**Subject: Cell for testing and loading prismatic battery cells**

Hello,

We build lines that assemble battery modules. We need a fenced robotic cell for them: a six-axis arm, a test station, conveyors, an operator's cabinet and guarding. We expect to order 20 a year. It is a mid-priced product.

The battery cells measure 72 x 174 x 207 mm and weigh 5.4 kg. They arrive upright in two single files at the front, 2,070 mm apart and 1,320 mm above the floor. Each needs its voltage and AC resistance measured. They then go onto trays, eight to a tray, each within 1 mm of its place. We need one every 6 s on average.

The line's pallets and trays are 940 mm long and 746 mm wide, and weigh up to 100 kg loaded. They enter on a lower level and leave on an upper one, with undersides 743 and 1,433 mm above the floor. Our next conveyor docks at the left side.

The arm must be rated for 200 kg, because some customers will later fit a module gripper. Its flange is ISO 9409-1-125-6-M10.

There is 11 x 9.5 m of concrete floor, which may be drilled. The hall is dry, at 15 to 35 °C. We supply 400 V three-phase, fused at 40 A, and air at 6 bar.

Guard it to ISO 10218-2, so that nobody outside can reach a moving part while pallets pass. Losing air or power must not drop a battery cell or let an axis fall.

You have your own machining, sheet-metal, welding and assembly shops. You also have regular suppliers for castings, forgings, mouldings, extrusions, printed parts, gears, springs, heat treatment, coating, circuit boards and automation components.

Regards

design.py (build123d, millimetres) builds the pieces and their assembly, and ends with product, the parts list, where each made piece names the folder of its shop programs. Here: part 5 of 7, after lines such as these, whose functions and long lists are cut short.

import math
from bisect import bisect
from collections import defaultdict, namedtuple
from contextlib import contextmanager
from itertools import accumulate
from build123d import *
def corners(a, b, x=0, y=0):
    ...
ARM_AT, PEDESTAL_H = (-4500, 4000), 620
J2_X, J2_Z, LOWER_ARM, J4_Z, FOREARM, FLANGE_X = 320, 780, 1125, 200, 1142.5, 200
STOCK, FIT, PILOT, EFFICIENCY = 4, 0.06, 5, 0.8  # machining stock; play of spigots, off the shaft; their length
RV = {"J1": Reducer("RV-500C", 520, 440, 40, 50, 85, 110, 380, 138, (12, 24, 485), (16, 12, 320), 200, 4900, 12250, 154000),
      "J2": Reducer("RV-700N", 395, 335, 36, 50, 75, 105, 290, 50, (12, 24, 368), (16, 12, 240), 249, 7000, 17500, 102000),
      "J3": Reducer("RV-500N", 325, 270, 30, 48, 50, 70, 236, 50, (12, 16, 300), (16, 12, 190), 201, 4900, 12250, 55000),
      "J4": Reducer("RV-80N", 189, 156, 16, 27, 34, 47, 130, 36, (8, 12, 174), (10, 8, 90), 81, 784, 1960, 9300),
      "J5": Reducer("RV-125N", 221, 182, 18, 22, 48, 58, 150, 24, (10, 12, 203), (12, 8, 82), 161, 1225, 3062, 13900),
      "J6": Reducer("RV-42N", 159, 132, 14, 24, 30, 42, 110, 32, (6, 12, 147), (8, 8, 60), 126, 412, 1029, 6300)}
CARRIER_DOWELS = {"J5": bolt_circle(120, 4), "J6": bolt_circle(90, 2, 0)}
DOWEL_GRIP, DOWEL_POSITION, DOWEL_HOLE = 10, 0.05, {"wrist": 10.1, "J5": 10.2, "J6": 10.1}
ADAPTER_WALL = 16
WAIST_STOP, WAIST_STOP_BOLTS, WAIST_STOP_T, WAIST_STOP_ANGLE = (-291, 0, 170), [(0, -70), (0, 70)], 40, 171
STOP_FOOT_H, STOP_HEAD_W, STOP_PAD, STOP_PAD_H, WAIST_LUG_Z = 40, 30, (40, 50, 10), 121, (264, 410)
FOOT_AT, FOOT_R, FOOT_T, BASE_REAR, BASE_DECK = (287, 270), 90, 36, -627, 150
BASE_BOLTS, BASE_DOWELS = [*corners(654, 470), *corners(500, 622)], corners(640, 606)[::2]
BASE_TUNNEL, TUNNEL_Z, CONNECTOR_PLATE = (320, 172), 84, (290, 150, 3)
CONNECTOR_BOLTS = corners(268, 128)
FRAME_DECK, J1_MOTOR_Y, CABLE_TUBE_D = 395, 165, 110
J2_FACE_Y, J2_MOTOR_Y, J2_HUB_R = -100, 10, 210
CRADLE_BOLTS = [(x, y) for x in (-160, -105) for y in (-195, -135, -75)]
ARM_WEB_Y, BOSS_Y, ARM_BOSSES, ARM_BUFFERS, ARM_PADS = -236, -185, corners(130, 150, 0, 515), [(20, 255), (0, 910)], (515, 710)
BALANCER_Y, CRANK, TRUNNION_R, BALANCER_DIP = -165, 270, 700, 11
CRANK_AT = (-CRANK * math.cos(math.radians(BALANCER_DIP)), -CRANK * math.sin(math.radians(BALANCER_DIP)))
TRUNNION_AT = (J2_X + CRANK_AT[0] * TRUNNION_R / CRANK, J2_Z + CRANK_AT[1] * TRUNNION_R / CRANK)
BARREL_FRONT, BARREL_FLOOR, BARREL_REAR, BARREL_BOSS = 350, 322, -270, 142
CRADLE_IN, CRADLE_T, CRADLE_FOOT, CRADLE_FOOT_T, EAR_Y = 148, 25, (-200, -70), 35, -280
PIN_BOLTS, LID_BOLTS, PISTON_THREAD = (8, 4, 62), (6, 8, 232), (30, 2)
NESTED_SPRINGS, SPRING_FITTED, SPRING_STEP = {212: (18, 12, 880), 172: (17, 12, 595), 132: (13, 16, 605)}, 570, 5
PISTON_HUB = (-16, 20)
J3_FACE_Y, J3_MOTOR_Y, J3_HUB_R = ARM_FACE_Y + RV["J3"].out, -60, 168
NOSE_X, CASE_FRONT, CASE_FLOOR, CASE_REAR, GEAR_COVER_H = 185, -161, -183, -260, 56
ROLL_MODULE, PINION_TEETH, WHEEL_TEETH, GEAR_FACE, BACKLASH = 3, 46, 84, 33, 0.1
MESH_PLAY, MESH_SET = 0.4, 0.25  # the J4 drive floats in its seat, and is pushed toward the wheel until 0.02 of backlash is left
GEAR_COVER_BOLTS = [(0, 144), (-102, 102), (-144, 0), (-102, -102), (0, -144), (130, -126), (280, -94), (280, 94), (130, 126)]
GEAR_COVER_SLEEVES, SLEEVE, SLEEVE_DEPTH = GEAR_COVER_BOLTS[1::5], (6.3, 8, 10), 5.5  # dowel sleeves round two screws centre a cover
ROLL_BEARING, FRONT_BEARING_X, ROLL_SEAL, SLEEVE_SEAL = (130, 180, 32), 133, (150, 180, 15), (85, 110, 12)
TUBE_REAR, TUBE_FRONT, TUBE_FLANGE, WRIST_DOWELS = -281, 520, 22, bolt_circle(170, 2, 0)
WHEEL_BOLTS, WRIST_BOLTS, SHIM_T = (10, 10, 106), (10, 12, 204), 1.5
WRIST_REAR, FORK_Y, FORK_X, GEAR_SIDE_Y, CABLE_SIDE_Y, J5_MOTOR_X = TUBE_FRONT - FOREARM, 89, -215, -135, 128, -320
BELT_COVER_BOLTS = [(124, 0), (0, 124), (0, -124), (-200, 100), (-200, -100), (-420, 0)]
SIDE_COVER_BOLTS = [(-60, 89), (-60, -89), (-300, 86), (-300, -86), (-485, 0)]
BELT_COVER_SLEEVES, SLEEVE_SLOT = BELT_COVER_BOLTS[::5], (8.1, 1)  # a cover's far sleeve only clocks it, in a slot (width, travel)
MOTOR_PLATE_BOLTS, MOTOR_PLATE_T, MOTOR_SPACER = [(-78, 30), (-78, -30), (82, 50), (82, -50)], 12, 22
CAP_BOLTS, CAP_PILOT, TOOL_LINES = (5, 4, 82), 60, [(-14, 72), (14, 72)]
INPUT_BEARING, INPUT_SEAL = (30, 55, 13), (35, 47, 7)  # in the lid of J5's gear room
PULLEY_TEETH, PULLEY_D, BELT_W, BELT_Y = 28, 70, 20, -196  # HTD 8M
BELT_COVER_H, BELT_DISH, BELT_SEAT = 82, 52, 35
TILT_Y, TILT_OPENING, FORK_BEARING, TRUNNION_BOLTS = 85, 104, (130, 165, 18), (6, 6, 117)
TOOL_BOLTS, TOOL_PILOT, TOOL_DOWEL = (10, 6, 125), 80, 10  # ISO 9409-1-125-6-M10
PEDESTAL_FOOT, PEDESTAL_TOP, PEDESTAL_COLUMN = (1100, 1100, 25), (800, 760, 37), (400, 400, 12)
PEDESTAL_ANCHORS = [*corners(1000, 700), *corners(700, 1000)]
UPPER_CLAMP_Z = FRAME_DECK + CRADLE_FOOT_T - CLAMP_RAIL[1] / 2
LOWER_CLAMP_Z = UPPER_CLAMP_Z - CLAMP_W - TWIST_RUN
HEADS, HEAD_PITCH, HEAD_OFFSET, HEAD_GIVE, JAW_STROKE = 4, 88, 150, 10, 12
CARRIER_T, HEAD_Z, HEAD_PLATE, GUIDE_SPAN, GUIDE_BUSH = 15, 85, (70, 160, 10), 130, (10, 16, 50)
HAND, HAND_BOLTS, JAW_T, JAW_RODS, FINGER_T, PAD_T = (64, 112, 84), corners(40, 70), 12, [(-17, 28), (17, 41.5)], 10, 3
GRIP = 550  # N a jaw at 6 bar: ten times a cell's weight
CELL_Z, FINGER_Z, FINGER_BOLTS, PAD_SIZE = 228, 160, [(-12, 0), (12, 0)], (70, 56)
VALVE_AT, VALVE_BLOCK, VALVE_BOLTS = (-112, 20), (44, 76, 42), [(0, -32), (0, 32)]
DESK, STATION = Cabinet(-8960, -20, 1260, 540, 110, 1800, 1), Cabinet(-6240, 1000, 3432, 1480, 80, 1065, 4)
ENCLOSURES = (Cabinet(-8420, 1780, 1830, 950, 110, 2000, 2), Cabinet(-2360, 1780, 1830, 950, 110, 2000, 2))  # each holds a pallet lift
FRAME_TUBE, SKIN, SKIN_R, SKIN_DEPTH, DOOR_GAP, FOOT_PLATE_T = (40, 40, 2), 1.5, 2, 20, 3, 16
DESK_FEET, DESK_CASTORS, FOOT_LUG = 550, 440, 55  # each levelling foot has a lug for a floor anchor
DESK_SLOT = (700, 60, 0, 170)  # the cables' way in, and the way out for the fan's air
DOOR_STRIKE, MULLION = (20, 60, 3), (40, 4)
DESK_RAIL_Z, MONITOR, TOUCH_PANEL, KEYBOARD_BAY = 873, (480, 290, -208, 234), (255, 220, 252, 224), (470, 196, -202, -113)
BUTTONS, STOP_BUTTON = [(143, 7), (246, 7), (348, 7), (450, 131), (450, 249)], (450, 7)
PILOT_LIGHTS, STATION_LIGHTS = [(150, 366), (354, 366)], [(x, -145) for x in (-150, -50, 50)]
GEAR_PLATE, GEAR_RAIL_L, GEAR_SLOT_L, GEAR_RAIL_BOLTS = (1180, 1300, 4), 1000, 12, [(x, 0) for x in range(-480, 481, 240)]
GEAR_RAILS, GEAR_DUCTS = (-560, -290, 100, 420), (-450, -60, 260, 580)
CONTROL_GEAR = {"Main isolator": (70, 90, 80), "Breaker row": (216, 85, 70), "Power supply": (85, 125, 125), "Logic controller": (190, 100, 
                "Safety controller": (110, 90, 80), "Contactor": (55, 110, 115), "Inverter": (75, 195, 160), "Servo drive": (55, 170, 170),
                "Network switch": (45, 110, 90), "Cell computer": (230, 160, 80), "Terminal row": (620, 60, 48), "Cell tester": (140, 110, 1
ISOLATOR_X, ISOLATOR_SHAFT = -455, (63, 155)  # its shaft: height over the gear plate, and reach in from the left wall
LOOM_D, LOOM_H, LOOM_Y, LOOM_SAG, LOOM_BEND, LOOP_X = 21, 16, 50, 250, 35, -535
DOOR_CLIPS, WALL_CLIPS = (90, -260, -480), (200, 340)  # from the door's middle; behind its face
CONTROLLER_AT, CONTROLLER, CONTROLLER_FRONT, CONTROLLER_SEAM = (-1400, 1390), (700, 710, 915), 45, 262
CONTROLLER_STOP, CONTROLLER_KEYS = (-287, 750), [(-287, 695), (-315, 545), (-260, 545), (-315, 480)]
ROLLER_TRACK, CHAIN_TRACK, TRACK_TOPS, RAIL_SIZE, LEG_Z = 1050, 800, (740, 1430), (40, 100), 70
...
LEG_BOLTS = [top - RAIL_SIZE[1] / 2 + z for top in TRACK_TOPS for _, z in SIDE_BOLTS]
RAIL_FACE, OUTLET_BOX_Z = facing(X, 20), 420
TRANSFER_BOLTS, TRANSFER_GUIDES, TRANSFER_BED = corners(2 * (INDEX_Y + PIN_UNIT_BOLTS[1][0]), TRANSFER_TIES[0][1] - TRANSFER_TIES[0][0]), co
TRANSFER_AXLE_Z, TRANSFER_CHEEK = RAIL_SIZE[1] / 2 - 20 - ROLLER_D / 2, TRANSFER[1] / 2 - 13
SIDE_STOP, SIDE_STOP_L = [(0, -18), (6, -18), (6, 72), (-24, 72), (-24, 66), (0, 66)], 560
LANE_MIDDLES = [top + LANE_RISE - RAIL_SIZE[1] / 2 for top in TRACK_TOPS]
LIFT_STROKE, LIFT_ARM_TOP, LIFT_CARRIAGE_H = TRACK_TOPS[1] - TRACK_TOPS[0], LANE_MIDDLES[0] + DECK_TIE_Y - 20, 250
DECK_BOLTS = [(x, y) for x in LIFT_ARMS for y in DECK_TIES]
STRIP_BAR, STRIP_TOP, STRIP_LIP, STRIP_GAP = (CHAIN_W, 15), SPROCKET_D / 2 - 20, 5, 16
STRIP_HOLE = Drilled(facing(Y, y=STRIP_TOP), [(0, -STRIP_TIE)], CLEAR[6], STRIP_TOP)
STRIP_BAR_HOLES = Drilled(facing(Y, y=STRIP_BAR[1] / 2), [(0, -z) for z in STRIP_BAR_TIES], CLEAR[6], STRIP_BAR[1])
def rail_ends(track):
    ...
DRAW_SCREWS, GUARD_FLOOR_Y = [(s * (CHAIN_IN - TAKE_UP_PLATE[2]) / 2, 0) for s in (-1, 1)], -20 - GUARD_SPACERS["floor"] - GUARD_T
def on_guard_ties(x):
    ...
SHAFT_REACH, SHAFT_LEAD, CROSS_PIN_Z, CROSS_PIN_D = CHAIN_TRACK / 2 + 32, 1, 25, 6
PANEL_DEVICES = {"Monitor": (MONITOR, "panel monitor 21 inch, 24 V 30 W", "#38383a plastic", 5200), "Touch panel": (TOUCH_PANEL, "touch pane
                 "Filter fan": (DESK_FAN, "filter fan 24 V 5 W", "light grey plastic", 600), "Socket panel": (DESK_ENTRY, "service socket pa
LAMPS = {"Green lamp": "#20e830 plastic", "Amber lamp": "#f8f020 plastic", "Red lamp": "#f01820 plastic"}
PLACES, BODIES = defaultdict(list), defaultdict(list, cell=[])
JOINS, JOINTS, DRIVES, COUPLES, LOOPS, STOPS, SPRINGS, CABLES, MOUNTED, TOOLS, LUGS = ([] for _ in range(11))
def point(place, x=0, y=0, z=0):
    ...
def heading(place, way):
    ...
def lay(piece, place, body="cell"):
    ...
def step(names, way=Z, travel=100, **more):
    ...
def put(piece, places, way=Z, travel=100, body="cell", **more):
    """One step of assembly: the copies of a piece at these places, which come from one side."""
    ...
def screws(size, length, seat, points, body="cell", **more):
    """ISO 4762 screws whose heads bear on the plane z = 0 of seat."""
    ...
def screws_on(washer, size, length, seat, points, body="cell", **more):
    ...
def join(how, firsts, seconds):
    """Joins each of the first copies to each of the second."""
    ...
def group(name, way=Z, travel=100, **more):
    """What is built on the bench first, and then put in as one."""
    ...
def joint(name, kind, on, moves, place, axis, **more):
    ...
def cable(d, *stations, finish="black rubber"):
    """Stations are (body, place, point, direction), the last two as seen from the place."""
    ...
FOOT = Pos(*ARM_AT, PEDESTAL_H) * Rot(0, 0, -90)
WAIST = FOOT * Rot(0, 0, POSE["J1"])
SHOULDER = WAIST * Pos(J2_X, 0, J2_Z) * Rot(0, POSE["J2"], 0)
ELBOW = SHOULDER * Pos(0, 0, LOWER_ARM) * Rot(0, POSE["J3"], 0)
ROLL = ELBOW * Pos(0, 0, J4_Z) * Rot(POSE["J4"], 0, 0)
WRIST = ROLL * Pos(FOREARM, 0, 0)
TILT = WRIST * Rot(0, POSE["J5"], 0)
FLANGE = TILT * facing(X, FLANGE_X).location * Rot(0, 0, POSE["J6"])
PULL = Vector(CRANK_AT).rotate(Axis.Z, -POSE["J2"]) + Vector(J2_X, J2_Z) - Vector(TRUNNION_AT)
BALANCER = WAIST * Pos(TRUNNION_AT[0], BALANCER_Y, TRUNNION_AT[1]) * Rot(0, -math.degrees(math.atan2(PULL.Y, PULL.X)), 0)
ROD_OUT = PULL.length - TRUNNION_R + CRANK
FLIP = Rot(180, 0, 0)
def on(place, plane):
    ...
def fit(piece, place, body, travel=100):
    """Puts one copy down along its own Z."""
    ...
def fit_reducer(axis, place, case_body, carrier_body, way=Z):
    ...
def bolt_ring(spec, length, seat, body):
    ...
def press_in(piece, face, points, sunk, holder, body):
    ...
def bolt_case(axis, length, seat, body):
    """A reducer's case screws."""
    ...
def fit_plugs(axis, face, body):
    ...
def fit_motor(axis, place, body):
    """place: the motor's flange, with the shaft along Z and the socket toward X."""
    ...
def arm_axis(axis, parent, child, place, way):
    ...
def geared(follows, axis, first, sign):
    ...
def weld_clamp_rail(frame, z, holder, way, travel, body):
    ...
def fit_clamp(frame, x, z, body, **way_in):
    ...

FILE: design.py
def lay_pedestal():
    floor = FOOT * Pos(0, 0, -PEDESTAL_H)
    foot = put("Pedestal foot", floor)
    with group("pedestal column"):
        column = put("Pedestal column", floor * Pos(0, 0, PEDESTAL_FOOT[2]))
        weld_clamp_rail(FOOT, LOWER_CLAMP_Z, column, -Z, 170, "cell")
    ribs = put("Pedestal rib", [on(floor * Rot(0, 0, a), facing(-Y, PEDESTAL_COLUMN[0] / 2, y + 6, PEDESTAL_FOOT[2])) for a in (0, 90, 180, 270) for y in (-150, 150)])
    top = put("Pedestal top", FOOT * Pos(0, 0, -PEDESTAL_TOP[2]))
    join("weld", foot + top, column + ribs)
    join("weld", column, ribs)
    press_in("Base dowel", FOOT, BASE_DOWELS, 20, top, "cell")
    for x in CLAMP_XS:  # through the hand hole
        fit_clamp(FOOT, x, LOWER_CLAMP_Z, "cell", path=[heading(FOOT, move) for move in (-Y * 20, Vector(-x, -60), -Y * PEDESTAL_FOOT[1] / 2)])
    MOUNTED.extend(foot + put("Anchor M20", [floor * Pos(x, y, PEDESTAL_FOOT[2]) for x, y in PEDESTAL_ANCHORS], travel=115))


def lay_waist():
    r, reducer = RV["J1"], on(WAIST, FRAME_SOLE)
    with group("waist"):
        put("Turning frame", WAIST, body="frame")
        fit_reducer("J1", reducer, "frame", "cell")
        bolt_ring(r.case_bolts, 60, reducer * Pos(0, 0, r.flange), "frame")
        base = put("Base", FOOT, -Z)
        bolt_ring(r.hub_bolts, 50, on(FOOT, BASE_WEB), "cell")
        join("press", put("Cable tube", FOOT * Pos(0, 0, BASE_DECK - CABLE_TUBE_END), travel=300), base)
        join("press", fit("Waist seal", WAIST * Pos(0, 0, FRAME_DECK - 12), "frame"), ["Turning frame-1"])
        join("press", fit("Grommet 100", FOOT * Pos(0, 0, FRAME_DECK + 5), "cell"), ["Cable tube-1"])
    screws_on("Washer M24", 24, 70, on(FOOT, BASE_FEET), BASE_BOLTS)
    fit("Grease plug", on(WAIST, FRAME_LEVEL.offset(-1)), "frame", 20)
    stop = on(FOOT, facing(X, *WAIST_STOP).offset(-WAIST_STOP_T / 2))
    post = put("Waist stop", stop)
    screws(16, 65, FOOT * Pos(*WAIST_STOP) * Pos(0, 0, STOP_FOOT_H), WAIST_STOP_BOLTS)
    for seat in WAIST_PADS:
        join("glue", fit("Stop pad", on(stop, seat), "cell", 20), post)
    fit_plugs("J1", on(WAIST, FRAME_TOP), "frame")
    fit_plugs("J2", on(WAIST, J2_MOTOR), "frame")
    arm_axis("J1", "cell", "frame", FOOT, Z)
    joint("centre gear", "hinge", "frame", "centre gear", FOOT, Z)
    fit_motor("J1", on(WAIST, J1_MOTOR) * FLIP * Rot(0, 0, 90), "frame")
    COUPLES.append({"follows": "centre gear", "drive": "J1", "ratio": 36.5, "between": ["Centre gear-1", "J1 reducer carrier-1"], "unit": True})
    COUPLES.append({"follows": "J1 rotor", "drive": "centre gear", "ratio": -r.ratio / 36.5, "between": ["J1 input gear-1", "Centre gear-1"], "unit": True})
    back, wall = on(FOOT, BASE_BACK), CONNECTOR_PLATE[2]
    with group("connector plate", heading(back, Z)):
        fit("Connector plate", back, "cell")
        for piece, size, points in (("Base socket", 40, BASE_SOCKETS[1:]), ("Air inlet", 16, [AIR_INLET])):
            put(piece, [back * Pos(x, y, wall) for x, y in points], heading(back, Z))
            put(f"Lock nut M{size}", [back * Pos(x, y) * FLIP for x, y in points], heading(back, -Z))
        for piece, at in (("Power socket", BASE_SOCKETS[0]), *PLATE_BOXES.items()):
            fit(piece, back * Pos(*at, wall), "cell")
        screws(4, 8, back * Pos(0, 0, wall + 5), PLATE_SCREWS)
        board = back * Pos(*BOARD_AT) * FLIP
        put("Standoff M3x12", [board * Pos(x, y) for x, y in BOARD_HOLES], heading(board, Z))
        fit("Measurement board", board * Pos(0, 0, 12), "cell")
        screws(3, 6, board * Pos(0, 0, 12 + BOARD_SIZE[2]), BOARD_HOLES)
    screws(6, 16, back * Pos(0, 0, wall), CONNECTOR_BOLTS)


def lay_shoulder():
    r, reducer = RV["J2"], on(WAIST, J2_FACE)
    step([lay("J2 reducer case", reducer, "frame"), lay("J2 reducer carrier", on(SHOULDER, facing(-Y, y=J2_FACE_Y)), "lower arm")], heading(reducer, Z))
    bolt_case("J2", 55, reducer * Pos(0, 0, r.flange), "frame")
    fit("Small buffer", on(reducer * Pos(0, 0, r.flange), SECTOR_BUFFER), "frame", 20)
    join("press", fit("Sealing cap", reducer * Pos(0, 0, r.out), "lower arm"), ["J2 reducer carrier-1"])
    with group("lower arm", heading(reducer, Z)):
        put("Lower arm", SHOULDER, body="lower arm")
        for at in ARM_BUFFERS:
            fit("Arm buffer", on(SHOULDER, arm_face(*at, BOSS_Y)), "lower arm")
    bolt_ring(r.hub_bolts, 55, on(SHOULDER, facing(-Y, y=ARM_WEB_Y)), "lower arm")
    arm_axis("J2", "frame", "lower arm", SHOULDER * Pos(0, J2_FACE_Y), Y)
    fit_motor("J2", on(WAIST, J2_MOTOR) * FLIP * Rot(0, 0, -90), "frame")
    geared("J2 rotor", "J2", "J2 input gear-1", -1)


def lay_balancer():
    pin, sides = BALANCER * Pos(PULL.length, 0), [on(BALANCER, facing(Y * s, y=s * BARREL_BOSS)) for s in (1, -1)]
    cheeks = [on(WAIST, facing(-Y, TRUNNION_AT[0], BALANCER_Y + y, TRUNNION_AT[1])) * Rot(0, 0, CHEEK_LEAN) for y in (CRADLE_IN + CRADLE_T, -CRADLE_IN)]
    with group("cradle"):
        foot = put("Cradle foot", WAIST * Pos(sum(CRADLE_FOOT) / 2, BALANCER_Y, FRAME_DECK), body="frame")
        join("weld", foot, put("Cradle cheek", cheeks, body="frame"))
        weld_clamp_rail(WAIST, UPPER_CLAMP_Z, foot, Y, 30, "frame")
    screws(16, 55, WAIST * Pos(0, 0, FRAME_DECK + CRADLE_FOOT_T), CRADLE_BOLTS, "frame")
    fit_clamp(WAIST, 0, UPPER_CLAMP_Z, "frame")
    back = heading(BALANCER, -X)
    with group("balancer", back, 500):
        tube = put("Balancer tube", BALANCER, body="barrel")
        head = fit("Balancer head", on(BALANCER, facing(X, BARREL_FLOOR)), "barrel")
        sockets = [fit("Trunnion socket", side, "barrel") for side in sides]
        join("weld", tube, head + sockets[0] + sockets[1])
        for side, socket in zip(sides, sockets):
            join("press", fit("Trunnion bush", side, "barrel"), socket)
        join("press", fit("Rod bush", on(BALANCER, facing(X, BARREL_FRONT)), "barrel"), head)
        seat = on(BALANCER, facing(X, BARREL_FLOOR - SPRING_FITTED + ROD_OUT))
        for k, d in enumerate(NESTED_SPRINGS):
            end = seat * Pos(0, 0, k * SPRING_STEP)
            spring, = put(f"Balancer spring {d}", end, back, 620, "barrel")
            SPRINGS.append({"copy": spring, "from": ["rod", point(end)], "to": ["barrel", point(BALANCER, BARREL_FLOOR - k * SPRING_STEP)]})
        put("Balancer rod", seat * Pos(0, 0, PISTON_HUB[1]), back, 700, "rod")
        put("Balancer piston", seat, back, 60, "rod")  # a press holds the springs down until the eye is on
        fit("Rod eye", pin * Rot(0, 90, 0), "rod")
        lid = on(BALANCER, facing(-X, BARREL_REAR))
        fit("Balancer lid", lid, "barrel")
        bolt_ring(LID_BOLTS, 20, lid * Pos(0, 0, 10), "barrel")
    for seat_of_pin in (cheeks[0] * FLIP, cheeks[1] * Pos(0, 0, CRADLE_T)):
        fit("Trunnion pin", seat_of_pin, "frame", 65)
        bolt_ring(PIN_BOLTS, 25, seat_of_pin * Pos(0, 0, 10), "frame")
        fit("Grease nipple", on(seat_of_pin, TRUNNION_GREASE[0].plane), "frame", 10)
    crank = on(SHOULDER, arm_face(*CRANK_AT))
    with group("crank pin", heading(crank, Z), 145):
        fit("Crank pin", crank, "lower arm")
        fit("Grease nipple", on(crank, CRANK_GREASE[0].plane), "lower arm", 10)
    fit("Pin plate", on(SHOULDER, EAR_BACK), "lower arm")
    screws(16, 30, on(SHOULDER, EAR_BACK.offset(8)), CENTRE, "lower arm")
    fit("Vent plug", lid * Pos(0, 0, 16), "barrel")
    joint("balancer swing", "hinge", "frame", "barrel", BALANCER, Y)
    joint("balancer stroke", "slide", "barrel", "rod", BALANCER * Pos(BARREL_FLOOR, 0), X, range=[-2, 300])
    LOOPS.append({"between": ["rod", "lower arm"], "at": point(pin), "axis": heading(pin, Y)})


def fit_drive_unit(axis, place, body, carrier_body, turn, length, seat=None):
    """Motor and adapter go in as one, the reducer follows, and one ring of screws holds both. seat: where the screws are, if the unit is set off them."""
    r = RV[axis]
    with group(f"{axis} drive", heading(place, Z), 360):
        fit(f"{axis} motor adapter", place, body)
        fit_motor(axis, place * Pos(0, 0, -motor_gap(axis)) * Rot(0, 0, turn), body)
    if axis in CARRIER_DOWELS:
        with group(f"{axis} reducer", heading(place, Z), 150):  # its dowels are pressed in with the carrier's back on the anvil
            _, carrier = fit_reducer(axis, place, body, carrier_body)
            press_in("Dowel", place * Pos(0, 0, r.out), CARRIER_DOWELS[axis], DOWEL_GRIP, [carrier], carrier_body)
    else:
        fit_reducer(axis, place, body, carrier_body)
    bolt_ring(r.case_bolts, length, (seat or place) * Pos(0, 0, r.flange), body)


def lay_elbow():
    r, reducer, gears = RV["J3"], on(ELBOW, J3_FACE), on(ROLL, facing(-X, GEAR_X))
    centred, primary = (on(ELBOW * Pos(0, -shift), J4_FLOOR.offset(ADAPTER_WALL + RV["J4"].back)) for shift in (0, MESH_SET))
    arm_axis("J3", "lower arm", "arm housing", ELBOW * Pos(0, J3_FACE_Y), Y)
    arm_axis("J4", "arm housing", "forearm", ROLL, X)
    joint("J4 pinion", "hinge", "arm housing", "J4 pinion", primary, -Z)
    with group("arm housing", heading(ELBOW, Y)):
        housing = put("Arm housing", ELBOW, body="arm housing")
        step([lay("J3 reducer case", reducer, "arm housing"), lay("J3 reducer carrier", on(SHOULDER, facing(-Y, 0, J3_FACE_Y, LOWER_ARM)), "lower arm")], heading(reducer, Z))
        bolt_case("J3", 50, reducer * Pos(0, 0, r.flange), "arm housing")
        join("press", fit("Sealing cap", reducer * Pos(0, 0, r.out), "lower arm"), ["J3 reducer carrier-1"])
        for seat in (on(ROLL, facing(X, FRONT_BEARING_X)), on(ROLL, facing(-X, CASE_REAR + ROLL_BEARING[2]))):
            cup, cone = step([lay("Roll bearing cup", seat, "arm housing"), lay("Roll bearing cone", seat, "forearm")], heading(seat, Z))
            JOINS.extend([[cup, housing[0], "press"], [cone, "Forearm tube-1", "press"]])
        join("press", fit("Nose seal", on(ROLL, facing(X, NOSE_X - ROLL_SEAL[2] - 1)), "arm housing"), housing)
        put("Forearm tube", ROLL, heading(ROLL, X), 480, "forearm")
        fit_drive_unit("J4", primary, "arm housing", "J4 pinion", 90, 70, centred)
        pinion = primary * Pos(0, 0, RV["J4"].out)
        fit("Roll pinion", pinion, "J4 pinion")
        bolt_ring(RV["J4"].hub_bolts, 35, on(pinion, GEAR_SEAT), "J4 pinion")
        fit("Roll shim", gears, "forearm")
        fit("Roll wheel", gears, "forearm")
        bolt_ring(WHEEL_BOLTS, 35, on(gears, GEAR_SEAT), "forearm")
        lid = on(ELBOW, CASE_BACK)
        press_in("Dowel sleeve", lid, GEAR_COVER_SLEEVES, 0, housing, "arm housing")
        cover = fit("Gear cover", lid, "arm housing")
        screws(6, 45, lid * Pos(0, 0, 30), GEAR_COVER_BOLTS, "arm housing")
        join("press", fit("Sleeve seal", lid * Pos(0, 0, GEAR_COVER_H + 5 - SLEEVE_SEAL[2]), "arm housing"), cover)
        fit_plugs("J4", on(lid, PLUG_SEAT), "arm housing")
        fit_plugs("J3", on(ELBOW, J3_MOTOR), "arm housing")
        for seat in CLAMP_SEATS:
            fit("Harness clamp", on(ELBOW, seat), "arm housing", 20)
        fit_motor("J3", on(ELBOW, J3_MOTOR) * FLIP * Rot(0, 0, 180), "arm housing")
    bolt_ring(r.hub_bolts, 55, on(SHOULDER, facing(-Y, 0, ARM_WEB_Y, LOWER_ARM)), "lower arm")
    geared("J3 rotor", "J3", "J3 input gear-1", -1)
    COUPLES.append({"follows": "J4 pinion", "drive": "J4", "ratio": -WHEEL_TEETH / PINION_TEETH, "between": ["Roll pinion-1", "Roll wheel-1"]})
    geared("J4 rotor", "J4 pinion", "J4 input gear-1", -1)


def lay_wrist():
    r, gear_side, cable_side = RV["J5"], on(WRIST, GEAR_SIDE), on(WRIST, CABLE_SIDE)
    reducer, motor, belt = facing(Y, y=PILOT - TILT_Y - r.out), on(WRIST, J5_MOTOR.offset(MOTOR_SPACER)), on(WRIST, facing(-Y, y=BELT_Y))
    arm_axis("J5", "forearm", "tilt", WRIST, Y)
    arm_axis("J6", "tilt", "tool", FLANGE, Z)
    joint("J5 input", "hinge", "forearm", "J5 input", belt, Z)
    press_in("Dowel", on(ROLL, TUBE_NOSE), WRIST_DOWELS, 10, ["Forearm tube-1"], "forearm")
    with group("wrist", heading(WRIST, X)):
        wrist = put("Wrist housing", WRIST, body="forearm")
        put("Tilt housing", TILT, heading(WRIST, X), 300, "tilt")
        with group("J5 reducer", heading(gear_side, Z)):
            _, carrier, _ = step([lay("J5 reducer case", on(WRIST, reducer), "forearm"), lay("J5 reducer carrier", on(TILT, reducer), "tilt"),
                                  lay("J5 input gear", on(WRIST, reducer), "J5 input")], heading(gear_side, Z))
            press_in("Dowel", on(TILT, TILT_DOWEL_HOLES.plane) * FLIP, CARRIER_DOWELS["J5"], DOWEL_GRIP, [carrier], "tilt")
        case, outward = on(WRIST, reducer), heading(gear_side, Z)
        with group("gear lid", outward):
            lid = put("Gear lid", case, outward, body="forearm")
            join("press", put("Input seal", case * Pos(0, 0, LID_BEARING_Z + INPUT_SEAL[2] + 0.5) * FLIP, heading(case, Z), body="forearm"), lid)
        bolt_ring(r.case_bolts, 65, case * Pos(0, 0, LID_FLANGE_Z) * FLIP, "forearm")
        seat = case * Pos(0, 0, LID_BEARING_Z) * FLIP
        inner, outer = step([lay("Input bearing inner", seat, "J5 input"), lay("Input bearing outer", seat, "forearm")], outward)
        JOINS.extend([[inner, "J5 input gear-1", "press"], [outer, lid[0], "press"]])
        fit_plugs("J5", on(case, LID_FACE), "forearm")
        screws_on("Hard washer M12", 12, 35, on(TILT, TILT_WEB), bolts(r.hub_bolts), "tilt")
        trunnion = fit("Fork trunnion", on(TILT, TILT_IDLE), "tilt")
        seat = cable_side * Pos(0, 0, -FORK_BEARING[2])
        inner, outer = step([lay("Fork bearing inner", seat, "tilt"), lay("Fork bearing outer", seat, "forearm")], heading(seat, Z))
        JOINS.extend([[inner, trunnion[0], "press"], [outer, wrist[0], "press"]])
        screws_on("Wide washer M6", 6, 65, on(TILT, TILT_IDLE.offset(TRUNNION_L)), bolts(TRUNNION_BOLTS), "tilt")
        put(f"Spacer {MOTOR_SPACER}", [motor * Pos(x, y, -MOTOR_SPACER) for x, y in MOTOR_PLATE_BOLTS], outward, body="forearm")
        with group("J5 drive", heading(motor, Z), 240):
            fit("Motor plate", motor, "forearm")
            fit_motor("J5", motor * Rot(0, 0, 180), "forearm")
        screws_on("Wide washer M6", 6, 50, motor * Pos(0, 0, MOTOR_PLATE_T), MOTOR_PLATE_BOLTS, "forearm")
        hub = belt * Pos(J5_MOTOR_X, 0) * Rot(0, 0, 180)
        fit("Motor pulley", hub, "J5 rotor")
        screws(6, 16, on(hub, PULLEY_SCREW.offset(5)), CENTRE, "J5 rotor")
        join("press", fit("Reducer pulley", belt, "J5 input"), ["J5 input gear-1"])
        put("Wrist belt", belt, body="forearm", in_place="wound")
        press_in("Dowel sleeve", gear_side, BELT_COVER_SLEEVES, 0, wrist, "forearm")
        fit("Belt cover", gear_side, "forearm")
        screws(6, 50, gear_side * Pos(0, 0, BELT_SEAT), BELT_COVER_BOLTS, "forearm")
        seat = on(gear_side, CAP_SEAT)
        inner, outer = step([lay(f"Ball bearing {part}", seat * Pos(0, 0, -5), body) for part, body in (("inner", "J5 input"), ("outer", "forearm"))], heading(seat, Z))
        JOINS.append([inner, "J5 input gear-1", "press"])
        put("Wave washer", seat * Pos(0, 0, CAP_FLOOR) * FLIP, heading(seat, Z), 20, "forearm")
        fit("Bearing cap", seat, "forearm")
        bolt_ring(CAP_BOLTS, 14, seat * Pos(0, 0, 7), "forearm")
        adapter = on(TILT, TILT_NOSE.offset(ADAPTER_WALL + RV["J6"].back))
        fit_drive_unit("J6", adapter, "tilt", "tool", 0, 65)
        for seat in J6_PLUGS:
            fit("Grease plug", on(adapter, seat.offset(-1)), "tilt", 20)
        with group("tool flange", heading(FLANGE, Z)):
            press_in("Dowel", FLANGE, DOWEL_AT, DOWEL_GRIP, fit("Tool flange", FLANGE, "tool"), "tool")
        bolt_ring(RV["J6"].hub_bolts, 20, on(FLANGE, FLANGE_SEAT), "tool")
        fit("Side cover", cable_side, "forearm")
        screws(6, 35, cable_side * Pos(0, 0, 20), SIDE_COVER_BOLTS, "forearm")
    seat = on(WRIST, WRIST_BACK.offset(TUBE_FLANGE))
    for at in bolts(WRIST_BOLTS):
        screws(10, 40, seat, [at], "forearm", path=[heading(seat, Z * 44), heading(seat, Vector(at) * 0.5)])
    geared("J5 input", "J5", "J5 input gear-1", -1)
    COUPLES.append({"follows": "J5 rotor", "drive": "J5 input", "between": ["Motor pulley-1", "Reducer pulley-1"], "belt": "Wrist belt-1"})
    geared("J6 rotor", "J6", "J6 input gear-1", 1)
    TOOLS.append({"on": "Tool flange-1", "at": point(FLANGE), "payload_kg": 200})


HANDS = {}


def fit_hand(k, hand, body):
    """An air gripper with its two fingers; hand is its mounting face, with Z toward the work."""
    HANDS[body] = hand
    sides = {f"jaw {k}": hand, f"counter jaw {k}": hand * Rot(0, 0, 180)}
    unit = step([lay("Hand body", hand, body), *[lay("Hand jaw", side, jaw) for jaw, side in sides.items()]], heading(hand, Z))
    for jaw, side in sides.items():
        seat = on(side, facing(-Y, 0, -JAW_Y, FINGER_Z - HEAD_Z - HEAD_PLATE[2]))
        finger = fit("Finger", seat, jaw)
        screws(6, 20, seat * Pos(0, 0, FINGER_T), FINGER_BOLTS, jaw)
        join("glue", fit("Finger pad", seat * Pos(0, CELL_Z - FINGER_Z + 36) * FLIP, jaw), finger)
        # 0 is where the pad has met the cell; the empty jaw has stroke left to close further
        joint(jaw, "slide", body, jaw, side * Pos(JAW_RODS[0][0], 0, JAW_RODS[0][1]), -Y, range=[0, JAW_STROKE])
    DRIVES.append({"joint": f"jaw {k}", "by": unit[:2], "rated": GRIP, "peak": GRIP, "speed": 60, "brake": False})
    COUPLES.append({"follows": f"counter jaw {k}", "drive": f"jaw {k}", "ratio": 1, "between": [unit[2], unit[1]], "unit": True})


def lay_gripper():
    up, down = heading(FLANGE, -Z), heading(FLANGE, Z)
    put("Centring ring", FLANGE * FLIP, down, body="tool")
    with group("gripper", down, 30):
        carrier = fit("Carrier plate", FLANGE, "tool")
        valves = FLANGE * Pos(*VALVE_AT, CARRIER_T)
        fit("Valve block", valves, "tool")
        screws(5, 20, valves * Pos(0, 0, 12), VALVE_BOLTS, "tool")
        for k, x in enumerate(HEAD_XS, 1):
            name, column = f"head {k}", FLANGE * Pos(x, HEAD_OFFSET)
            head, hand = column * Pos(0, 0, HEAD_Z), column * Pos(0, 0, HEAD_Z + HEAD_PLATE[2])
            bushes = put("Guide bush", [column * Pos(*p) for p in GUIDES], up, body="tool")
            join("press", bushes, carrier)
            joint(name, "slide", "tool", name, column * Pos(*GUIDES[0]), -Z, range=[0, HEAD_GIVE])
            for spring, p in zip(put("Head spring", [column * Pos(*p, CARRIER_T) for p in GUIDES], down, body="tool"), GUIDES):
                SPRINGS.append({"copy": spring, "from": ["tool", point(column, *p, CARRIER_T)], "to": [name, point(head, *p)]})
            with group(name, down):
                fit_hand(k, hand, name)
                put("Head plate", head, up, body=name)
                screws(6, 20, head * FLIP, HAND_BOLTS, name)
                post = fit("Standoff M6x60", head * FLIP, name)
            rods = put("Guide rod", [head * Pos(*p) for p in GUIDES], up, 135, name)
            STOPS.extend([{"joint": name, "at": 0, "between": [rods[0], bushes[0]]}, {"joint": name, "at": HEAD_GIVE, "between": post + carrier}])
    screws(10, 25, on(FLANGE, CARRIER_TOP), bolts(TOOL_BOLTS), "tool")
    for k, x in enumerate(HEAD_XS, 1):
        fit("Battery cell", FLANGE * Pos(x, HEAD_OFFSET, CELL_Z), f"head {k}", 80)


def bar(piece, way, x, y, z, side=Z, travel=60):
    """Puts a length of stock that starts at a point and runs along an axis."""
    return put(piece, facing(way, x, y, z).location, side, travel)


def through_panel(piece, face, points):
    """Fittings that pass a panel's hole and take a lock nut behind it."""
    fitted = put(piece, [face * Pos(*p) for p in points], heading(face, Z), 45)
    put("Lock nut M22", [face * Pos(*p, -SKIN) * FLIP for p in points], heading(face, -Z), 45)
    return fitted


def stand_on(foot, place):
    MOUNTED.extend(put(foot, place, -Z, 100))
    LUGS.append(place * Pos(0, -FOOT_LUG, FOOT_BASE[2]))


def anchor_feet():
    while LUGS:
        MOUNTED.extend(put("Anchor M8", LUGS.pop(0), travel=65))


@contextmanager
def welded_frame(c, kind, right_side=None):
    """Welds a cabinet's frame with its back and sides; gives the front posts from the left, the right rear post, the long rails
    by level, and the right side's rails for the remaining welds. The bare body is then coated and set on its feet."""
    t, (bay, depth, height) = FRAME_TUBE[0], opening(c)
    xs, ys, middle = [c.x + t / 2 + k * (bay + t) for k in range(c.bays + 1)], (c.y + t / 2, c.y + c.depth - t / 2), (c.low + c.high) / 2

    def tube(length, *args):
        return bar(f"Frame tube {length}", *args)
    posts = {(x, y): tube(c.high - c.low, Z, x, y, c.low) for x in (xs[0], xs[-1]) for y in ys}
    feet, rails, across = dict(posts), [], []
    for z in (c.low + t / 2, c.high - t / 2):
        rails.append([])
        for y in ys:
            rails[-1] += tube(c.width - 2 * t, X, c.x + t, y, z)
            join("weld", rails[-1][-1:], posts[xs[0], y] + posts[xs[-1], y])
        for x in (xs[0], xs[-1]):
            across += tube(depth, Y, x, c.y + t, z)
            join("weld", across[-1:], posts[x, ys[0]] + posts[x, ys[1]])
    for x in xs[1:-1]:
        for k, y in enumerate(ys[:1] if kind == "Enclosure" else ys):
            posts[x, y] = tube(height, Z, x, y, c.low + t, Y * (2 * k - 1))
            join("weld", posts[x, y], [rails[0][k], rails[1][k]])
        if kind == "Station":
            join("weld", tube(depth, Y, x, c.y + t, c.high - t / 2), rails[1])
            feet.update({(x, y): [rail] for y, rail in zip(ys, rails[0])})
    if kind == "Desk":
        join("weld", tube(bay, X, c.x + t, ys[0], DESK_RAIL_Z), posts[xs[0], ys[0]] + posts[xs[1], ys[0]])
        join("weld", put("Gear plate", GEAR_FACE_AT, Y), posts[xs[0], ys[1]] + posts[xs[1], ys[1]])
    if kind == "Enclosure":
        for piece, s in (("Lift wall", 0), ("Enclosure back", -1), ("Enclosure back", 1)):
            join("weld", bar(piece, Y, c.x + (c.width + s * (LIFT_WALL + BACK_STRIP)) / 2, c.y + c.depth, middle, Y), [rails[0][1], rails[1][1]])
    else:
        for a, b in zip(xs, xs[1:]):
            join("weld", bar(f"{kind} back", Y, (a + b) / 2, c.y + c.depth, middle, Y), posts[a, ys[1]] + posts[b, ys[1]])
    for piece, way, x in ((f"{kind} side", -X, xs[0]), (right_side, X, xs[-1])):
        if piece:
            join("weld", bar(piece, way, x + way.X * t / 2, c.y + c.depth / 2, middle, way), posts[x, ys[0]] + posts[x, ys[1]])
    if kind != "Station":
        join("weld", bar(f"{kind} roof", Z, c.x + c.width / 2, c.y + c.depth / 2, c.high), rails[1])
    if kind == "Desk":
        feet = {(DESK_X + x, y): [rail] for x in (-DESK_FEET, DESK_FEET) for y, rail in zip(ys, rails[0])}
    for at, above in feet.items():
        join("weld", put("Foot plate", Pos(*at, c.low - FOOT_PLATE_T), -Z, 20), above)
    yield [posts[x, ys[0]] for x in xs], posts[xs[-1], ys[1]], rails, across[1::2]
    for x, y in feet:
        stand_on(f"Levelling foot {c.low}", Pos(x, y) * Rot(0, 0, 180 * ys.index(y)))


Doorway = namedtuple("Doorway", "name face hinges forks strikes")


def weld_doorway(name, face, post, strike_post, count=3):
    """The frame's half of a door, welded on in a jig. face: the middle of the opening, with the hinges toward -X."""
    width, height, latches = DOORS[name]
    hinges = [face * Pos(DOOR_GAP / 2 - width / 2, (height - 200) * (k / (count - 1) - 0.5)) for k in range(count)]
    forks = put("Door hinge fork", hinges, heading(face, Z))
    strikes = put("Door strike", [face * Pos(width / 2 - DOOR_STRIKE[0] / 2, z, CAM_Z) for z in latches], heading(face, Z))
    join("weld", forks, post)
    join("weld", strikes, strike_post)
    return Doorway(name, face, hinges, forks, strikes)

def hang_door(doorway, equip=None):
    """The leaf is welded, coated and fitted out on the bench, and hung open by its pins. The latches' tongues go on before it is shut."""
    name, face, hinges, forks, strikes = doorway
    (width, _, latches), swings = DOORS[name], name.startswith("Desk")
    body, line = name.lower() if swings else "cell", face * Pos(DOOR_GAP / 2 - width / 2, 0)
    keys = {f"{name.lower()} key {k}": face * Pos(*at) for k, at in enumerate(latch_points(width, latches), 1)}
    first, inward, hung = len(BODIES["cell"]), heading(face, -Z), []
    opened = {"at": point(line, 0, 0, 8), "axis": heading(face, -Y), "angle": 90}
    with group(f"{name.lower()} {len(PLACES[name]) + 1}", turn=opened, path=[heading(face, (X + Z) * 70)]):
        leaf = fit(name, face, "cell")
        eyes = put("Door hinge eye", hinges, heading(face, Z))
        join("weld", eyes, leaf)
        if equip:
            equip(face, leaf)
        for key, place in keys.items():
            latch = step([lay("Door latch", place), lay("Latch spindle", place, key if swings else "cell")], heading(face, Z), 45)
            put("Lock nut M22", place * Pos(0, 0, -SKIN) * FLIP, inward, 45)
            hung += latch
            if swings:
                joint(key, "hinge", body, key, place, Z, range=[0, 90], holds_by="hand")
                STOPS.extend({"joint": key, "at": end, "between": latch} for end in (0, 90))
    BODIES["cell"], on_leaf = BODIES["cell"][:first], BODIES["cell"][first:]
    BODIES[body] += on_leaf
    hung += on_leaf
    pins = put("Door hinge pin", [Pos(*point(place, 0, 0, 8)) for place in hinges], travel=80)
    JOINS.extend([pin, fork, "press"] for pin, fork in zip(pins, forks))
    for key, place in keys.items():
        put("Latch tongue", place, body=key if swings else "cell", path=[heading(face, way) for way in (Z * -10, X * -30, Z * 150)],
            aside=dict.fromkeys(hung, heading(face, Z * width)))
    if swings:
        joint(body, "hinge", "cell", body, line * Pos(0, 0, 8), -Y, range=[0, 180], holds_by="hand", after=dict.fromkeys(keys, 90))
        STOPS.extend([{"joint": body, "at": 0, "between": leaf + strikes[:1]}, {"joint": body, "at": 180, "between": [eyes[0], forks[0]]}])


def front_doorways(c, names, posts, hinges):
    pitch = opening(c)[0] + FRAME_TUBE[0]
    faces = [facing(-Y, c.x + FRAME_TUBE[0] / 2 + (k + 0.5) * pitch, c.y, (c.low + c.high) / 2).location * Rot(0, 0, 180 * (k % 2)) for k in range(c.bays)]
    return [weld_doorway(name, faces[k], posts[k + k % 2], posts[k + 1 - k % 2], hinges) for k, name in enumerate(names)]


def tower_place(c):
    return Pos(c.x + c.width / 2, c.y + c.depth / 2, c.high) * Pos(*tower_point(c))


def lay_tower(c):
    place = tower_place(c)
    step([lay("Tower stem", place), *[lay(lamp, place * Pos(0, 0, 150 + 43 * k)) for k, lamp in enumerate(LAMPS)]])
    put("Lock nut M22", place * Pos(0, 0, -SKIN) * FLIP, -Z, 20)


def lay_enclosures():
    for k, c in enumerate(ENCLOSURES, 1):
        with group(f"enclosure {k}"):
            with welded_frame(c, "Enclosure") as (posts, rear, _, across):
                doorways = front_doorways(c, ["Enclosure door"] * c.bays, posts, 3)
                side = facing(X, c.x + c.width, c.y + c.depth / 2, (c.low + c.high) / 2).location
                mullion = put("Mullion", on(side, Plane((-MULLION[1] / 2, 0, CAM_Z - MULLION[0] / 2), -Z, X)), X)
                join("weld", mullion, across)
                for turn, post in ((0, posts[-1]), (180, rear)):
                    doorways.append(weld_doorway("Enclosure side door", side * Rot(0, 0, turn) * Pos(-opening(c)[1] / 4, 0), post, mullion))
            lay_tower(c)
        lay_lift(k, c)
        for doorway in doorways:
            hang_door(doorway)


DESK_X = DESK.x + DESK.width / 2
GEAR_FACE_AT = facing(-Y, DESK_X, GEAR_Y, GEAR_Z).location
DESK_DOOR = facing(-Y, DESK_X, DESK.y, (DESK_RAIL_Z + DESK.high - 20) / 2).location
DESK_SIDE = facing(X, DESK.x + DESK.width, DESK.y + DESK.depth / 2, (DESK.low + DESK.high) / 2).location
GEAR_ROWS = (["Terminal row"], ["Inverter"] * 6 + ["Servo drive"] * 6, ["Power supply"] * 2 + ["Breaker row", "Contactor", "Contactor", "Power supply", "Cell tester"],
             ["Main isolator", "Logic controller", "Safety controller", "Network switch", "Cell computer"])
GEAR_SEATS = []
LOOM_WALL = Pos(DESK.x + SKIN, DESK.y, GEAR_Z + GEAR_DUCTS[2] + 15) * facing(X).location


def fit_device(name, face, **way_in):
    device = PANEL_DEVICES[name][0]
    place = face * Pos(*device[2:])
    unit = fit(name, place, "cell")
    if name == "Touch panel":
        join("glue", fit("Touch screen", place * Pos(0, 0, 8), "cell"), unit)
    screws(4, 8, place * Pos(0, 0, -SKIN) * FLIP, corners(device[0] - 20, device[1] - 20), **way_in)


def equip_desk_door(face, leaf):
    bay = face * Pos(*KEYBOARD_BAY[2:])
    shelf = on(bay, facing(Y, 0, -KEYBOARD_BAY[1] / 2, KEYBOARD_BAY[1] / 2))
    join("weld", fit("Keyboard recess", bay * Pos(0, 0, -50 - SKIN) * FLIP, "cell") + put("Keyboard shelf", shelf, -Y), leaf)
    join("rests", put("Keyboard", shelf), ["Keyboard shelf-1"])
    fit_device("Monitor", face)
    fit_device("Touch panel", face)
    through_panel("Push button", face, BUTTONS)
    through_panel("Pilot light", face, PILOT_LIGHTS)
    through_panel("Stop button", face, [STOP_BUTTON])
    join("glue", put("Cable clip", [face * Pos(x, LOOM_Y, -SKIN) * FLIP for x in DOOR_CLIPS], heading(face, -Z), 60), leaf)


def lay_desk():
    castors = [[Pos(DESK_X + x, y) for x in (-DESK_CASTORS, DESK_CASTORS)] for y in (DESK.y + 20, DESK.y + DESK.depth - 20)]
    with group("operator cabinet", -Y, 700):
        with welded_frame(DESK, "Desk", "Desk vent side") as (posts, _, rails, _):
            floor = bar("Desk floor", Z, DESK_X, DESK.y + DESK.depth / 2, DESK.low + FRAME_TUBE[0], -Z)
            join("weld", floor, rails[0])
            for rail, pair in zip(rails[0], castors):
                join("weld", put("Foot plate", [place * Pos(0, 0, DESK.low - FOOT_PLATE_T) for place in pair], -Z), [rail])
            lower = weld_doorway("Desk lower door", facing(-Y, DESK_X, DESK.y, (DESK_RAIL_Z + DESK.low + 20) / 2).location, *posts)
            upper = weld_doorway("Desk upper door", DESK_DOOR, *posts)
        put("Castor", castors[0] + castors[1], -Z)
        join("press", put("Slot grommet", PLACES["Desk floor"][0] * Pos(*DESK_SLOT[2:]), travel=20), floor)
        join("glue", put("Cable clip", [LOOM_WALL * Pos(y, 0) for y in WALL_CLIPS], path=[[100, 0, 0], [0, -DESK.depth, 0]]), ["Desk side-1"])
        for name in ("Filter fan", "Socket panel"):
            fit_device(name, DESK_SIDE, path=[[-100, 0, 0], [0, -DESK.depth, 0]])
        for z, duct, row in zip(GEAR_RAILS, GEAR_DUCTS, GEAR_ROWS):
            face, x = GEAR_FACE_AT * Pos(0, 0, GEAR_PLATE[2]), -sum(CONTROL_GEAR[name][0] + 20 for name in row) / 2
            rail = fit("Gear rail", face * Pos(0, z), "cell")
            screws(4, 8, face * Pos(0, z, 1), GEAR_RAIL_BOLTS)
            fit("Wiring duct", face * Pos(0, duct), "cell")
            screws(4, 8, face * Pos(0, duct, 2), GEAR_RAIL_BOLTS)
            for name in row:
                middle = ISOLATOR_X if name == "Main isolator" else x + CONTROL_GEAR[name][0] / 2 + 10
                join("snap", fit(name, face * Pos(middle, z), "cell"), rail)
                GEAR_SEATS.append((name, middle, z, duct))
                x += CONTROL_GEAR[name][0] + 20
        lay_tower(DESK)
        hang_door(lower)
    seat = PLACES["Desk side"][0] * Pos(*ISOLATOR_AT)
    put("Lock nut M22", seat * Pos(0, 0, -SKIN) * FLIP, path=[[80, 0, 0], [0, -DESK.depth, 0]])
    unit = step([lay("Isolator bush", seat), lay("Isolator handle", seat, "isolator")], -X, 220)
    joint("isolator", "hinge", "cell", "isolator", seat * Pos(0, 0, 60), Z, range=[0, 90], holds_by="hand")
    STOPS.extend({"joint": "isolator", "at": end, "between": unit} for end in (0, 90))
    hang_door(upper, equip_desk_door)
    place = Pos(*CONTROLLER_AT)
    MOUNTED.append(step([lay(piece, place) for piece in ("Robot controller", "Controller panel")])[0])
    fit("Stop button", on(place, CONTROLLER_FACE) * Pos(*CONTROLLER_STOP), "cell")
    anchor_feet()


GEARMOTORS, FEED_SENSORS, FEED_EYES, LANE_SENSORS, TRACK_LEADS, PIN_UNITS = ([] for _ in range(6))
HUB_LEADS, ROLLER_DRIVE = {x: [] for x in ROLLER_XS}, {"rated": 2.7, "peak": 6.7, "speed": 530, "brake": False}


def fit_sensor(face, wall, proud):
    """A sensor between two nuts, by which its gap is set; it looks along the face's Z. Returns the place of its plug."""
    put("Proximity sensor", face * Pos(0, 0, proud), heading(face, -Z), wall + proud + 2)
    for seat in (face, face * Pos(0, 0, -wall) * FLIP):
        fit("Lock nut M8", seat, "cell", SENSOR_L)
    return point(face, 0, 0, proud - SENSOR_L)


def tie(length, place):
    return put(f"Tie {length}", place, -Z, 60)


def fit_eye(seat, body="cell", screw=16, **way_in):
    """A light barrier on the side of a rail. Returns the first two points of its lead."""
    put("Lane sensor", seat, heading(seat, Z), body=body, **way_in)
    screws(8, screw, seat * Pos(0, 0, 4), SIDE_BOLTS, body, **way_in)
    return [point(seat, 0, y, 20) for y in (75, 30)]


def fit_rail_box(seat):
    fit("Rail stop box", seat, "cell")
    screws(5, 14, seat * Pos(0, 0, RAIL_BOX[2]), RAIL_BOX_BOLTS)
    fit("Stop button", seat * Pos(0, 0, RAIL_BOX[1]), "cell")


def lay_legs(place, width, shoes=False):
    """A pair of legs with their ties, about the track's middle on the floor, with X across it."""
    foot, rise = ("Lane foot", LANE_RISE) if width == ROLLER_TRACK else ("Track foot", 0)
    for z in LEG_TIES:
        across = on(place, facing(X, -width / 2, 0, z + rise))
        if not shoes:
            tie(width, across)
            continue
        with group(f"return tie {len(PLACES[f'Tie {width}']) + 1}", -Z, 60):
            tie(width, across)
            seats = [place * Pos(s * CHAIN_GAUGE / 2, 0, z + 20) for s in (-1, 1)]
            put("Return shoe", seats)
            put("Sunk screw", [seat * Pos(0, 0, SHOE_H - 0.28) for seat in seats])
    for side in (place, place * Rot(0, 0, 180)):
        put("Track leg", side * Pos(width / 2 + 20, 0, LEG_Z + rise), heading(side, X))
        screws_on("Slot washer", 8, 60, on(side, facing(X, width / 2 + 40, 0, rise)), [(0, z) for z in (*LEG_BOLTS, *LEG_TIES)])
        stand_on(foot, side * Pos(width / 2 + 20, 0) * Rot(0, 0, 90))


def sunk_screws(place, holes):
    put("Sunk screw", [on(place, holes.plane) * Pos(*p, -0.28) for p in holes.points])


def fit_pin_unit(kind, seat, pin="Stop pin"):
    """A cylinder on a tie, with its pin up."""
    name, axis = f"{kind.lower()} pin {len(PLACES[f'{kind} cylinder']) + 1}", seat * Pos(0, PIN_OFFSET)
    unit = step([lay(f"{kind} cylinder", seat), lay(pin, axis, name)])
    screws(6, 35, seat * Pos(0, 0, 8), PIN_UNIT_BOLTS)
    joint(name, "slide", "cell", name, axis, -Z, range=[0, PIN_STROKE])
    DRIVES.append({"joint": name, "by": unit, "rated": 250, "peak": 290, "speed": 100, "brake": False})
    PIN_UNITS.append(point(axis, 10, 10, -60))
    TRACK_LEADS.append([point(axis, -10, -10, -60)])


def close_track(piece, end, track, thickness, screw, body="cell"):
    """A plate across the ends of two rails; end has its Z along them."""
    put(piece, end * Pos(0, 0, -thickness), heading(end, -Z), 30, body)
    screws(8, screw, end * Pos(0, 0, -thickness) * FLIP, rail_ends(track), body)


def guard_chains(run):
    """Outside the fence. Two pairs of sensors, before and behind the light curtain, mute it while a pallet passes."""
    TRACK_LEADS.extend([fit_sensor(on(run, facing(Y, x, 20, z)), 40, 30)] for x, z in on_guard_ties(SENSOR_X))
    outside = run * Pos(0, 0, -GUARD_T)
    with group(f"guard end {len(PLACES['Chain guard end']) + 1}", heading(run, -Z)):
        put("Chain guard end", outside)
        TRACK_LEADS.append([point(run, *DOCK_SENSOR), fit_sensor(outside * Pos(*DOCK_SENSOR[:2]) * FLIP, GUARD_T, 10)])
    screws(8, 20, outside * FLIP, rail_ends(CHAIN_TRACK))
    for side, way, screw in (("top", Y, 50), ("floor", -Y, 80)):
        seat, gap, points = on(run, Plane(way * 20, -X * way.Y, way)), GUARD_SPACERS[side], on_guard_ties(GUARD_XS[side])
        put(f"Spacer {gap}", [seat * Pos(*at) for at in points], heading(seat, Z), gap + 10)
        fit(f"Chain guard {side}", seat * Pos(0, 0, gap), "cell")
        screws(6, screw, seat * Pos(0, 0, gap + GUARD_T), points)


def fit_chain_rail(k, half, run, s, name, shaft):
    """One rail of a track's half, with the bearing of its shaft. The rails toward the back fence carry the gearmotor and the side stops."""
    outside = on(run, Plane((s * CHAIN_TRACK / 2, 0, 0), -Z * s, X * s))
    at_back, seat = heading(outside, Z)[1] > 0, outside * Pos(-s * (DRIVE_END if half else CHAIN_END), 0)
    if half:
        put("Take up plate", seat * Pos(0, 0, -RAIL_SIZE[0] - TAKE_UP_PLATE[2]) * Rot(0, 0, 90 - 90 * s), heading(seat, Z), 220)
    put("Drive rail" if half else "Chain rail", run * Pos(s * (CHAIN_TRACK - RAIL_SIZE[0]) / 2, 0), heading(outside, Z), 220)
    stopped = TRANSFER_TIES[half] if at_back and k == 2 else ()
    screws(8, 60, outside, [(-s * z, 0) for z in CHAIN_TIES[half] if z not in stopped])
    if stopped:
        put("Side stop", run * Pos(s * CHAIN_TRACK / 2, 0, (sum(stopped) - s * SIDE_STOP_L) / 2) * Rot(0, 90 - 90 * s, 0), Y)
        screws(8, 60, outside * Pos(0, 0, 6), [(-s * z, 0) for z in stopped])
    fixed, turning = ("Gearmotor", "Gearmotor sleeve") if half and at_back else ("Flange housing", "Flange insert")
    unit = step([lay(fixed, seat), lay(turning, seat, name)], heading(seat, Z), 170)
    join("press", unit[1:], shaft)  # slid on, then locked by its own grub screws or shrink disc
    screws(10, 65 if half else 35, seat * Pos(0, 0, 12), UNIT_BOLTS)
    if fixed == "Gearmotor":
        DRIVES.append({"joint": name, "by": unit, "rated": 40, "peak": 80, "speed": 210, "brake": False})
        GEARMOTORS.append(seat)


def fit_transfer(seat, lane):
    """Drawn lowered."""
    name = f"transfer {len(PLACES['Transfer frame']) + 1}"
    axles, turning = [on(seat, facing(Y, x, 0, TRANSFER_AXLE_Z)) for x in TRANSFER_ROLLERS], f"{name} roller"
    unit = step([lay("Transfer frame", seat), lay("Transfer deck", seat, name), *[lay("Transfer roller", axle, name if k else turning) for k, axle in enumerate(axles)]], Z, 170)
    screws(6, 35, seat * Pos(0, 0, 8), TRANSFER_BOLTS)
    joint(name, "slide", "cell", name, seat * Pos(*TRANSFER_GUIDES[0], TRANSFER_BED), Z, range=[0, TRANSFER_STROKE])
    joint(turning, "hinge", name, turning, Pos(axles[0].position), -X)
    DRIVES.extend([{"joint": name, "by": unit[:2], "rated": 1300, "peak": 2600, "speed": 20, "brake": False}, {"joint": turning, "by": unit[1:3], **ROLLER_DRIVE}])
    x, y, z = point(seat, 0, 0, -TRANSFER[2])
    HUB_LEADS[lane].append([(x, y, z), (x, y, z - 50), (x, y - 550, z - 50)])


def lay_chain_level(k, top):
    middle = top - RAIL_SIZE[1] / 2
    ends = [Pos(CHAIN_START + CHAIN_HALF, CHAIN_Y, middle) * Rot(0, 0, turn) * facing(X, -CHAIN_HALF).location for turn in (0, 180)]
    wheels = []
    for half, (run, name) in enumerate(zip(ends, (f"chain idler {k}", f"chain drive {k}"))):
        piece, end = ("Drive shaft", DRIVE_END) if half else ("Chain shaft", CHAIN_END)
        axle = on(run, facing(X, 0, 0, end))
        shaft = put(piece, axle, body=name)
        joint(name, "hinge", "cell", name, Pos(axle.position), Y)
        for z in CHAIN_TIES[half]:
            tie(CHAIN_IN, on(run, Plane((-CHAIN_IN / 2, 0, z), -Z, X)))
        for s in (-1, 1):
            hub = on(run, facing(-X * s, s * CHAIN_GAUGE / 2, 0, end))
            wheels += put("Sprocket", hub, heading(hub, -Z), 270, name)
            join("press", fit("Cross pin", on(hub, facing(X, z=CROSS_PIN_Z)), name, 50), shaft + wheels[-1:])
            for piece, rise, holes in (("Strip bar", STRIP_BAR[1] / 2, STRIP_BAR_HOLES), ("Wear strip", 0, STRIP_HOLE)):
                strip = run * Pos(s * CHAIN_GAUGE / 2, 20 + rise)
                put(piece, strip)
                sunk_screws(strip, holes)
        for s in (-1, 1):
            fit_chain_rail(k, half, run, s, name, shaft)
        fit_transfer(on(run, facing(Y, 0, 20, sum(TRANSFER_TIES[half]) / 2)), ROLLER_XS[half])
    TRACK_LEADS.append([fit_sensor(on(ends[1], facing(Y, SENSOR_X, 20, SENSOR_TIES[k - 1])), 40, 30)])
    for z in EXIT_TIES:
        fit_pin_unit("Stop", on(ends[0], facing(Y, 0, 20, z)))
    chains = put("Chain", [facing(-Y, CHAIN_START + CHAIN_END, CHAIN_Y + s * CHAIN_GAUGE / 2, middle).location for s in (-1, 1)], in_place="threaded")
    COUPLES.append({"follows": f"chain idler {k}", "drive": f"chain drive {k}", "between": [wheels[0], wheels[3]], "belt": chains[0]})
    guard_chains(ends[0])
    close_track(f"End stop {CHAIN_TRACK}", ends[1], CHAIN_TRACK, 6, 25)
    behind = ends[1] * Pos(0, 0, -6) * FLIP
    screws(8, 55, behind, DRAW_SCREWS)
    if top == TRACK_TOPS[0]:
        fit_pin_unit("Stop", on(ends[0], facing(Y, 0, 20, LANE_STOP_TIE)))
        put("Pallet buffer", [ends[1] * Pos(*at) for at in PALLET_BUFFERS])
        screws(8, 20, behind, from_below(PALLET_BUFFERS))
    else:
        fit_pin_unit("Stop", on(ends[1], facing(Y, 0, 20, TRAY_TIES[1])) * Rot(0, 0, 180))
        for z, pin in zip(TRAY_TIES, ("Index pin", "Diamond pin")):
            fit_pin_unit("Index", on(ends[1], facing(Y, -INDEX_Y, 20, z)), pin)
        fit_rail_box(on(ends[0], facing(X, CHAIN_TRACK / 2, 0, OUTLET_BOX_Z)))
    return chains


TRAY = Pos(TRAY_X, CHAIN_Y, TRACK_TOPS[1] - ROLLER_DROP + ROLLER_D / 2)


def lay_tray(chains):
    with group("tray"):
        deck = put("Cell tray", TRAY)
        for at in TRAY_NESTS:
            put("Tray nest", TRAY * Pos(*at, PALLET[2]))
            screws_on("Washer M8", 8, 30, TRAY * Pos(*at, PALLET[2] + NEST[2]), NEST_BOLTS)
    join("rests", deck, chains)


def lay_pallet(x, y, carriers, rise=0):
    place = Pos(x, y, TRACK_TOPS[0] + rise - ROLLER_DROP + ROLLER_D / 2)
    with group(f"pallet {len(PLACES['Pallet']) + 1}"):
        deck = put("Pallet", place)
        join("weld", put("Pallet wall", [on(place, facing(X, side - 4, 0, PALLET[2] + PALLET_WALL[1] / 2)) for side in (-300, 300)]), deck)
    join("rests", deck, carriers)


def rail_face(bed, s, y):
    return on(bed, Plane((s * ROLLER_TRACK / 2, y, 0), Y * s, X * s))


def lay_rollers(bed, rail, run, motors, body="cell"):
    """Rollers between two rails; bed is the middle of their start, with Y along them. Returns the idle rollers by place, and the motors' leads."""
    axles, leads = {y: on(bed, facing(X, 0, y, ROLLER_Y)) for y in roller_places(run)}, []
    driven = [roller_places(run)[k] for k in motors]
    idle = {y: lay("Roller", axle, body) for y, axle in axles.items() if y not in driven}
    step(idle.values(), -Z)
    for y in driven:
        name = f"motor roller {len(PLACES['Motor roller']) + 1}"
        unit = step([lay("Motor roller axle", axles[y], body), lay("Motor roller", axles[y], name)], -Z)
        joint(name, "hinge", body, name, axles[y], -Z)
        DRIVES.append({"joint": name, "by": unit, **ROLLER_DRIVE})
        leads.append([point(axles[y], 0, 0, -ROLLER_L / 2 - MOTOR_STUB)])
    for row, inset in enumerate(BELT_GROOVES):
        belts = [axle * Pos(0, 0, ROLLER_L / 2 - inset) for k, axle in enumerate(list(axles.values())[:-1]) if k % 2 == row and k != ZONE_END]
        put("Roller belt", belts, body=body, in_place="threaded")
    for s in (-1, 1):
        put(rail, on(bed, Plane((s * (ROLLER_TRACK - RAIL_SIZE[0]) / 2, 0, 0), -X, Y)), X * s, body=body)
    put("Lock nut M12", [axles[y] * Pos(0, 0, -ROLLER_TRACK / 2) * FLIP for y in driven], -X, 20, body)
    return idle, leads


def lay_lift(k, c):
    """The column goes in through the left doorway, and the deck through the lower window."""
    name, x = f"pallet lift {k}", ROLLER_XS[k - 1]
    place, bed, to_middle = Pos(x, DECK_START), Pos(x, DECK_START, LANE_MIDDLES[0]), c.x + c.width / 2 - x
    unit = step([lay("Lift column", place), lay("Lift carriage", place, name)], path=[[0, 0, 170], [to_middle - c.width / 4, 0, 0], [0, -c.depth, 0]])
    MOUNTED.extend(unit[:1] + put("Anchor M8", [place * Pos(*at, FOOT_BASE[2]) for at in LIFT_ANCHORS], travel=65))
    joint(name, "slide", "cell", name, place * Pos(0, LIFT_COLUMN_Y, LIFT_ARM_TOP), Z, range=[0, LIFT_STROKE])
    DRIVES.append({"joint": name, "by": unit, "rated": 1950, "peak": 3900, "speed": 140, "brake": True})
    with group(f"lift deck {k}", path=[[0, 0, 130], [to_middle + LIFT_WINDOW[2], 0, 0], [0, c.depth, 0]]):
        put(f"Tie {ROLLER_L}", [on(bed, facing(X, -ROLLER_L / 2, y, DECK_TIE_Y)) for y in DECK_TIES], body=name)
        _, leads = lay_rollers(bed, "Deck rail", DECK_RUN, [DECK_MOTOR], name)
        for s in (-1, 1):
            screws(8, 60, rail_face(bed, s, 0), [(s * y, DECK_TIE_Y) for y in DECK_TIES], name)
        close_track(f"End stop {ROLLER_TRACK}", on(bed, Plane((0, 0, 0), -X, Y)), ROLLER_TRACK, 6, 25, name)
        leads.append(fit_eye(rail_face(bed, -1, DECK_EYE), name))
    screws_on("Slot washer", 8, 60, bed * Pos(0, 0, DECK_TIE_Y + 20), DECK_BOLTS, name, path=[[0, 0, 160], [0, c.depth, 0]])
    for lead in leads:
        out, (_, y, z), arm = x - ROLLER_TRACK / 2 - 65, lead[-1], LIFT_ARM_TOP - 35
        cable(5, *laid([*lead, (out, y, z), (out, y, arm), (x + LIFT_ARMS[0] - 20, y, arm)], 22, body=name), finish=GREY_CABLE)


def lay_lane(k, x):
    """A light barrier halts each level's pallets before its open end: the lower ones at the lift, the upper ones at the chain track."""
    beds = [Pos(x, ROLLER_START, z) for z in LANE_MIDDLES]
    with group(f"roller conveyor {k}"):
        for bed, eye in ((beds[1], ROLLER_RUN - LANE_EYE), (beds[0], LANE_EYE)):
            rollers, leads = lay_rollers(bed, "Roller rail", ROLLER_RUN, MOTOR_ROLLERS)
            HUB_LEADS[x] += [*leads, fit_eye(rail_face(bed, -1, eye))]
        for s in (-1, 1):
            LANE_SENSORS.append(rail_face(beds[1], s, LANE_SENSOR_Z))
            fit_eye(LANE_SENSORS[-1])
        hub = rail_face(beds[0], -1, LANE_SENSOR_Z)
        fit("Roller hub", hub, "cell")
        screws(8, 16, hub * Pos(0, 0, 4), SIDE_BOLTS)
        for y in ROLLER_LEGS:
            lay_legs(Pos(x, ROLLER_START + y), ROLLER_TRACK)
    for y in ROLLER_PALLETS[k - 1]:
        lay_pallet(x, y, [roller for at, roller in rollers.items() if abs(ROLLER_START + at - y) < PALLET[1] / 2], LANE_RISE)


def lay_conveyors():
    for k, x in enumerate(ROLLER_XS, 1):
        lay_lane(k, x)
    with group("chain conveyor"):
        chains = [lay_chain_level(k, top) for k, top in enumerate(TRACK_TOPS, 1)]
        for s, legs in zip((-1, 1), CHAIN_LEGS):
            for z in legs:
                lay_legs(Pos(CHAIN_START + CHAIN_HALF + s * (CHAIN_HALF - z), CHAIN_Y) * Rot(0, 0, 90), CHAIN_TRACK, shoes=z > DRIVE_END)
    for x in CHAIN_PALLETS:
        lay_pallet(x, CHAIN_Y, chains[0])
    lay_tray(chains[1])


MODULE_MOTORS = []
